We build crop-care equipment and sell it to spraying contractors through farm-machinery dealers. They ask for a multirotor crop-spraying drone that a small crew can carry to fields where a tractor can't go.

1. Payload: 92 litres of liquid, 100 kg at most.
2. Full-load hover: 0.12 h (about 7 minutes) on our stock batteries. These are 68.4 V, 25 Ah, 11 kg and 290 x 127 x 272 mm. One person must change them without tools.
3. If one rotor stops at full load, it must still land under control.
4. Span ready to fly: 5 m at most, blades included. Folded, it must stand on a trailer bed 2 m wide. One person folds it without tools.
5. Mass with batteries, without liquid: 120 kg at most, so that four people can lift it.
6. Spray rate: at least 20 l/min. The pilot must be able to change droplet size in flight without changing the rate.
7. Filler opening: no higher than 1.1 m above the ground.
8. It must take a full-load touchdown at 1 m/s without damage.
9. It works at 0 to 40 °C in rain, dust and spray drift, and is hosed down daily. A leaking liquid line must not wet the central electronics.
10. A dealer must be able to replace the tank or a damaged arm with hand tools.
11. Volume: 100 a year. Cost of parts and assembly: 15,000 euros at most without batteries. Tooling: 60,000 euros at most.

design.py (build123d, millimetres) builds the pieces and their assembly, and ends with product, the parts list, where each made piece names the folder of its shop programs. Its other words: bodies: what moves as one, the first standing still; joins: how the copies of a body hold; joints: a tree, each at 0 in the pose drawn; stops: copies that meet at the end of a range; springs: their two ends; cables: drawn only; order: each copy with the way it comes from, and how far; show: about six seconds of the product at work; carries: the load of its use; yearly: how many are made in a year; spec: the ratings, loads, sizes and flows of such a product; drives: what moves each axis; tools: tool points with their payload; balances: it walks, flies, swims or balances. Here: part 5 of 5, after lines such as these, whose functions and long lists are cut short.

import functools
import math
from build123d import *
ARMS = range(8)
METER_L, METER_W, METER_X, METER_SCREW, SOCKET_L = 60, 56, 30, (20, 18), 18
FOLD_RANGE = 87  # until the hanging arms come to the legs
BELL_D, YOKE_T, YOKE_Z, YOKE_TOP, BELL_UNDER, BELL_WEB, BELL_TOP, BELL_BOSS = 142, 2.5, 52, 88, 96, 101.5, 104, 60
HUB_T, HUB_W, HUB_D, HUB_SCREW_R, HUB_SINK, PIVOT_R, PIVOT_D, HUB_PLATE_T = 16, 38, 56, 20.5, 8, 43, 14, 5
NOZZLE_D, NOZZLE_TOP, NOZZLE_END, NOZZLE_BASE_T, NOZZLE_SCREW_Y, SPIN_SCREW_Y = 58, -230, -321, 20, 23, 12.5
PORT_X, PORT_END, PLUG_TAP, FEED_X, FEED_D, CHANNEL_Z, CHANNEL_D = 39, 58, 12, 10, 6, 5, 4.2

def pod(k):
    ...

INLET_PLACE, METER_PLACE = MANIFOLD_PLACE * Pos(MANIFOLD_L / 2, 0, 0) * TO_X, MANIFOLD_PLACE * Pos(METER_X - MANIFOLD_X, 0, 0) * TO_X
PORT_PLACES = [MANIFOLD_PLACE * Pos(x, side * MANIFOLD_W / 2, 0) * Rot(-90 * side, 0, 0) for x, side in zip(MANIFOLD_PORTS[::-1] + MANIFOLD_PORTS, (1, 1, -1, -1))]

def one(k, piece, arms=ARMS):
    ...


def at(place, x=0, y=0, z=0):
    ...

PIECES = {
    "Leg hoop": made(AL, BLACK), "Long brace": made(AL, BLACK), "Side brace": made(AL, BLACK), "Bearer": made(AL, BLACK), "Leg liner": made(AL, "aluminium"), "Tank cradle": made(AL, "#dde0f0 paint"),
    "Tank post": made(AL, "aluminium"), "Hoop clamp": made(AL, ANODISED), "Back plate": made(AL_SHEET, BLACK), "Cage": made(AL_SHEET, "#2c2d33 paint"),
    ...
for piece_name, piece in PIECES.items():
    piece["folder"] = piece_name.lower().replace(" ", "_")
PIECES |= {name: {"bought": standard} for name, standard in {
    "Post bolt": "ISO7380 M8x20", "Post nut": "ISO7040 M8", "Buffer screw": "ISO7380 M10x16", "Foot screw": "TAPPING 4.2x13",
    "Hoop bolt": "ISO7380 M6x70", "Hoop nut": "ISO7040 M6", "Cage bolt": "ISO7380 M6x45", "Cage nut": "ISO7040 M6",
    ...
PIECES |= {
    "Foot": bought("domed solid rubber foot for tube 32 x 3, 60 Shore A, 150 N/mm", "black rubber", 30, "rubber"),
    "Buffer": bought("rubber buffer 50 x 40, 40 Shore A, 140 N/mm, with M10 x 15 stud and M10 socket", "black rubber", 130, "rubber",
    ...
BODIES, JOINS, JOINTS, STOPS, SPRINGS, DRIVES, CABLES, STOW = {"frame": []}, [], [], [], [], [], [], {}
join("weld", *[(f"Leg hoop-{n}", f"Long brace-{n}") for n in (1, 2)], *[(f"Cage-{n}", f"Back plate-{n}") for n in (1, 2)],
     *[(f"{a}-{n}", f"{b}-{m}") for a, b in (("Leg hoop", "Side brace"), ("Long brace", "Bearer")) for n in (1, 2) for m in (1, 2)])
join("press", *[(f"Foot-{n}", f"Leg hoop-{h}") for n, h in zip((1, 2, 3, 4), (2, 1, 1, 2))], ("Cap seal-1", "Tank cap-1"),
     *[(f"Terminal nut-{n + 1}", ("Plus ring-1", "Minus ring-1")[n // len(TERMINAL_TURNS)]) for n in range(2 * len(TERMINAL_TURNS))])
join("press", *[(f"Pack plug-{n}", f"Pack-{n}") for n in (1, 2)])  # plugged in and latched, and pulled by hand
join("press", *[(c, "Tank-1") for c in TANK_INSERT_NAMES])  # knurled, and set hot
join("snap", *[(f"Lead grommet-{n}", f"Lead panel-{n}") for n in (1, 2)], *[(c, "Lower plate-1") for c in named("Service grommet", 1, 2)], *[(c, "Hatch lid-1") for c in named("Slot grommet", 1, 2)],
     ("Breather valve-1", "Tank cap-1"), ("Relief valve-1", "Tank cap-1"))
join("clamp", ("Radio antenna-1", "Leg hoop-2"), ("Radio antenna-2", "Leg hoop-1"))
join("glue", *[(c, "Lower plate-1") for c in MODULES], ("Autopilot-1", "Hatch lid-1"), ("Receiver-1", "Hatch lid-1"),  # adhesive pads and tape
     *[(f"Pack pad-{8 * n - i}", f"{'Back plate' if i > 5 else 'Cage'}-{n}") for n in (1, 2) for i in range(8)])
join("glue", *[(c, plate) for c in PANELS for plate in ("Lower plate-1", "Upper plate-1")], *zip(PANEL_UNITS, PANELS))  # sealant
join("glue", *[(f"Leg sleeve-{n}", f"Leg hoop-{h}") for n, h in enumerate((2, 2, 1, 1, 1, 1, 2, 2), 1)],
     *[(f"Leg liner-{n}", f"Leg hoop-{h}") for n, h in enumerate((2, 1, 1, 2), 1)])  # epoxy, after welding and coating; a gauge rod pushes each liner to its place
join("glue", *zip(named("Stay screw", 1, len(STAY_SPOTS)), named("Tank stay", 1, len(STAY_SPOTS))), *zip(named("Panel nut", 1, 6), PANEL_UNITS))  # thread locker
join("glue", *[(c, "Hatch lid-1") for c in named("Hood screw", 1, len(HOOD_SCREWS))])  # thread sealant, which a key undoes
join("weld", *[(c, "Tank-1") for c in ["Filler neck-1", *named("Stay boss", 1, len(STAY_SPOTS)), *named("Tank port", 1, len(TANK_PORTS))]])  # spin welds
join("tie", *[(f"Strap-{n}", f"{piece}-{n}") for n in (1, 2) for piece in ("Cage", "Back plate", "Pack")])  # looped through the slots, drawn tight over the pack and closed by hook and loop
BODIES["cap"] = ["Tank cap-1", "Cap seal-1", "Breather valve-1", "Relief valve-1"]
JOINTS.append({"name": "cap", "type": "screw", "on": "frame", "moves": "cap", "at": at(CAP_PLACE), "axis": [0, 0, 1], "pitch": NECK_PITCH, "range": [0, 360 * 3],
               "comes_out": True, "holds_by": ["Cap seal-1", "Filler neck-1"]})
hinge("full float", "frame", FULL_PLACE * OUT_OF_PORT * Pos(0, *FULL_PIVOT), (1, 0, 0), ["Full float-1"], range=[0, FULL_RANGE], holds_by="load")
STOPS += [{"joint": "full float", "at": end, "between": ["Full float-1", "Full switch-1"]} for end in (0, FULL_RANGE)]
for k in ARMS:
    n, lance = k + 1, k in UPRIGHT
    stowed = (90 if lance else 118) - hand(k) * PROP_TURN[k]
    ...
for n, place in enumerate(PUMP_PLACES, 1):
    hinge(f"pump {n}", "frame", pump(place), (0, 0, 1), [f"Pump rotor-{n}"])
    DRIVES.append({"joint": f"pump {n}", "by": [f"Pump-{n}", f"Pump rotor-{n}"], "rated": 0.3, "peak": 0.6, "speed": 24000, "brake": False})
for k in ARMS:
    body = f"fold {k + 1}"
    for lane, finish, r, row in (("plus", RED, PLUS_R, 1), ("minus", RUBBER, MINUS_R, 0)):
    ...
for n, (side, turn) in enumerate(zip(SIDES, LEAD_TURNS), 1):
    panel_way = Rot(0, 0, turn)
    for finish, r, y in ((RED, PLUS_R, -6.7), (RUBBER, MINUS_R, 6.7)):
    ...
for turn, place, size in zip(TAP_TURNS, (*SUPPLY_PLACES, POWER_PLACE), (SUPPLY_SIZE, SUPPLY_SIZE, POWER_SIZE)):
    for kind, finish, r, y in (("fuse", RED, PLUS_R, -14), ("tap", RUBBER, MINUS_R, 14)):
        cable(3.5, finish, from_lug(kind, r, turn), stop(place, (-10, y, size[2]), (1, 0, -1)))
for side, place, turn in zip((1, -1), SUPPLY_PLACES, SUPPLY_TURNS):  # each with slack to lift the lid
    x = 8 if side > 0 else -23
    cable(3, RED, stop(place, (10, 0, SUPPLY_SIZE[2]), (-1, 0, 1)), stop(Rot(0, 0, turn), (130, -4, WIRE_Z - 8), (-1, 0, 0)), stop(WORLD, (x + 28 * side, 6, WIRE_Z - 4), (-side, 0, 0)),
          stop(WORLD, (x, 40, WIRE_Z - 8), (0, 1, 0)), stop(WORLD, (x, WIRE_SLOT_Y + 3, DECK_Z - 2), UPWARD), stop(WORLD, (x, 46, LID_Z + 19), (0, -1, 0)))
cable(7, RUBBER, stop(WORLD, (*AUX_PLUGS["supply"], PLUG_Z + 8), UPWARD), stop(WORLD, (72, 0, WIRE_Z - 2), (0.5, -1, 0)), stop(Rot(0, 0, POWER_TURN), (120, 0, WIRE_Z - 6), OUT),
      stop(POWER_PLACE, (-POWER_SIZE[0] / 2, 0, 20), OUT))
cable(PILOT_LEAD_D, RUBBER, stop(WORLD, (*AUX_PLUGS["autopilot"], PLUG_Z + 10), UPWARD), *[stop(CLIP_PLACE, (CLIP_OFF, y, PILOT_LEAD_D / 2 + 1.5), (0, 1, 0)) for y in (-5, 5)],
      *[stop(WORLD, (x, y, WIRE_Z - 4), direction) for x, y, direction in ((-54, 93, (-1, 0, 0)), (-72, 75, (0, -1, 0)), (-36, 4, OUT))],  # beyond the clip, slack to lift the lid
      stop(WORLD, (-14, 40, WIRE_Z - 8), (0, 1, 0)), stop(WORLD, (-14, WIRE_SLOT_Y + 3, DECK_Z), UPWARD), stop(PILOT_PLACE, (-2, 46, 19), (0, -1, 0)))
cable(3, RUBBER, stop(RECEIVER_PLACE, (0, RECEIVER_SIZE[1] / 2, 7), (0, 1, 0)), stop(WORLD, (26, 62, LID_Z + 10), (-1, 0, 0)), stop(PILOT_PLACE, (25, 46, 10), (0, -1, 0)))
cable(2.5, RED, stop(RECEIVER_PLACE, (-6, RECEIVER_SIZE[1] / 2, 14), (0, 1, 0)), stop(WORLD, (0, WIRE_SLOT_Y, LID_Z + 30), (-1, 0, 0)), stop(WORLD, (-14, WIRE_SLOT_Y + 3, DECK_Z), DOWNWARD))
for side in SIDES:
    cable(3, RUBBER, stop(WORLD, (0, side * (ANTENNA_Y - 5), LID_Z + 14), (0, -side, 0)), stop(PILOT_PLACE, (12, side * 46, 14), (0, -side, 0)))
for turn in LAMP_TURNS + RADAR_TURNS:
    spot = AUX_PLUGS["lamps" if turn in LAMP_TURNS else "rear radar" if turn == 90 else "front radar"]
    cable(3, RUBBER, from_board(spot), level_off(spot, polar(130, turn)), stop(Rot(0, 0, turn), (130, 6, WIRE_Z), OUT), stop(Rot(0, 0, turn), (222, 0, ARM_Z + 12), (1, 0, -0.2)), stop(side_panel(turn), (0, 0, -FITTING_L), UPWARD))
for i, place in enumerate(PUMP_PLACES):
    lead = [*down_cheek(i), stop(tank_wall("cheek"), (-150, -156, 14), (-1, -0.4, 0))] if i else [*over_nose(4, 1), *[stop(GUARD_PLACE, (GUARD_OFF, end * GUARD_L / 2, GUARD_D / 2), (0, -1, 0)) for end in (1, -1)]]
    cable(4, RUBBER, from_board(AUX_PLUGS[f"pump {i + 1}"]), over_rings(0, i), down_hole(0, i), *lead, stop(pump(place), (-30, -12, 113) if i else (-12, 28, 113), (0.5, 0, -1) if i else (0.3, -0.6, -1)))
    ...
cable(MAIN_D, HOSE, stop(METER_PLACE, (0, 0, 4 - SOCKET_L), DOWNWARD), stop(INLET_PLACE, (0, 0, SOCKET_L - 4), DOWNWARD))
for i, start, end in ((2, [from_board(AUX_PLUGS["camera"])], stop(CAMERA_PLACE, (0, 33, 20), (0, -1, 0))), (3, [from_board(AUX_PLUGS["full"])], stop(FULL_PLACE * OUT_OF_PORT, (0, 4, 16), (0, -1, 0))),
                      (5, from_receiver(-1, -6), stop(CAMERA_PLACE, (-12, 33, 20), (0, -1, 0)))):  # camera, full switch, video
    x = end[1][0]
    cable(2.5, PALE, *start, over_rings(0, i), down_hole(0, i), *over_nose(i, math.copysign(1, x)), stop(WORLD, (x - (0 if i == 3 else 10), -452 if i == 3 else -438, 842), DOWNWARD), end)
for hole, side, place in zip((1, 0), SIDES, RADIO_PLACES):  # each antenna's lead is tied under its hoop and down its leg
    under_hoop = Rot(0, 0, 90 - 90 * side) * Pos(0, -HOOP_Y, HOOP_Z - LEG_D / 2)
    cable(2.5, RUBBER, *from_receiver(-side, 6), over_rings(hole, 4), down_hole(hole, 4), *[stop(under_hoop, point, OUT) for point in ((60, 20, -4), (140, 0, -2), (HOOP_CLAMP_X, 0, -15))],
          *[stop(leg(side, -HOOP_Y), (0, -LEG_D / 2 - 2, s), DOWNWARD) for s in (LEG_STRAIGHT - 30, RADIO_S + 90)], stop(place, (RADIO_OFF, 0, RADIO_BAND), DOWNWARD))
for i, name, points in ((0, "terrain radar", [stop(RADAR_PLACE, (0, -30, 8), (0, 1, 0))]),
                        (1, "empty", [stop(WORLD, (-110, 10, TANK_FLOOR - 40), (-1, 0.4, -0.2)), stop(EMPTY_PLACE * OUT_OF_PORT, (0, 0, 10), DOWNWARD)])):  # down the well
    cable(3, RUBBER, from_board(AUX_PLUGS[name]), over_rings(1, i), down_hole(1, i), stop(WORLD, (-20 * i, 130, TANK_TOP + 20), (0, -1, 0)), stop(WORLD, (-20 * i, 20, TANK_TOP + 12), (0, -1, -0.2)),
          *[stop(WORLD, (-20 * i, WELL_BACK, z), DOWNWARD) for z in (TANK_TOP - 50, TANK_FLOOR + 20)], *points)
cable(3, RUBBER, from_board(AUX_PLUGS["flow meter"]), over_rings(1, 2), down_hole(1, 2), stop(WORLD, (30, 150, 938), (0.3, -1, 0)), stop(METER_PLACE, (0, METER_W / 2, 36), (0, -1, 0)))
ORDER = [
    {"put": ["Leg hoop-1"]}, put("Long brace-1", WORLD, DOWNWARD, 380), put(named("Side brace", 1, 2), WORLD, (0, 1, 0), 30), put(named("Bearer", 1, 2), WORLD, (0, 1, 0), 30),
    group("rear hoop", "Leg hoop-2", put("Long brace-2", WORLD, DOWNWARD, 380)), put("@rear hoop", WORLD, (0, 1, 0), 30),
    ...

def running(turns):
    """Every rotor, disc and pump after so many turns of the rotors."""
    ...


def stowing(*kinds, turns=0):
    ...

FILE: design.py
product = {
    "name": "Eight-rotor spraying drone",
    "yearly": 100,
    "pieces": PIECES, "bodies": BODIES, "joins": JOINS, "joints": JOINTS, "stops": STOPS, "springs": SPRINGS, "drives": DRIVES, "cables": CABLES, "order": ORDER,
    "tools": [{"on": "Tank-1", "at": [0, -29, 680], "payload_kg": 100}],
    "balances": True,
    "show": [{"move": running(1), "seconds": 1}, {"move": running(7), "seconds": 2.5, "steady": True}, {"move": stowing("rotor", turns=8) | stowing("safety"), "seconds": 1},
             {"move": stowing("blade", "lance", "latch"), "seconds": 1}, {"move": {f"fold {k + 1}": FOLD_RANGE for k in ARMS}, "seconds": 1.2},
             {"move": {f"latch {k + 1}": 0 for k in ARMS}, "seconds": 0.3}, {"move": {f"safety pin {k + 1}": 0 for k in ARMS}, "seconds": 0.3}],
    "carries": [{"on": ["Tank-1"], "newtons": 980}],
    "spec": {"grams": 93000,
             "volts": 68.4, "watts": 25000, "run_hours": 0.12,
             "flows": [{"of": "water", "bar": 3, "in": at(METER_PLACE, 0, 12, METER_L + 16), "out": at(METER_PLACE, 0, 0, 2 - SOCKET_L), "bore": 8},
                       {"of": "water", "bar": 3, "in": at(INLET_PLACE, 0, 0, SOCKET_L - 2), "out": at(PORT_PLACES[0], 0, 0, 17), "bore": 5},
                       {"of": "water", "bar": 3, "in": at(pod(0), PORT_X, 0, NOZZLE_END + 68), "out": at(pod(0), FEED_X, 0, NOZZLE_END - NOZZLE_BASE_T + 1), "bore": 3}],
             "loads": [{"on": one(k, "Propeller hub"), "newtons": 474, "way": [0, 0, 1], "at": at(pod(k), 0, 0, BELL_TOP + HUB_T)} for k in list(ARMS)[:2]]},
}
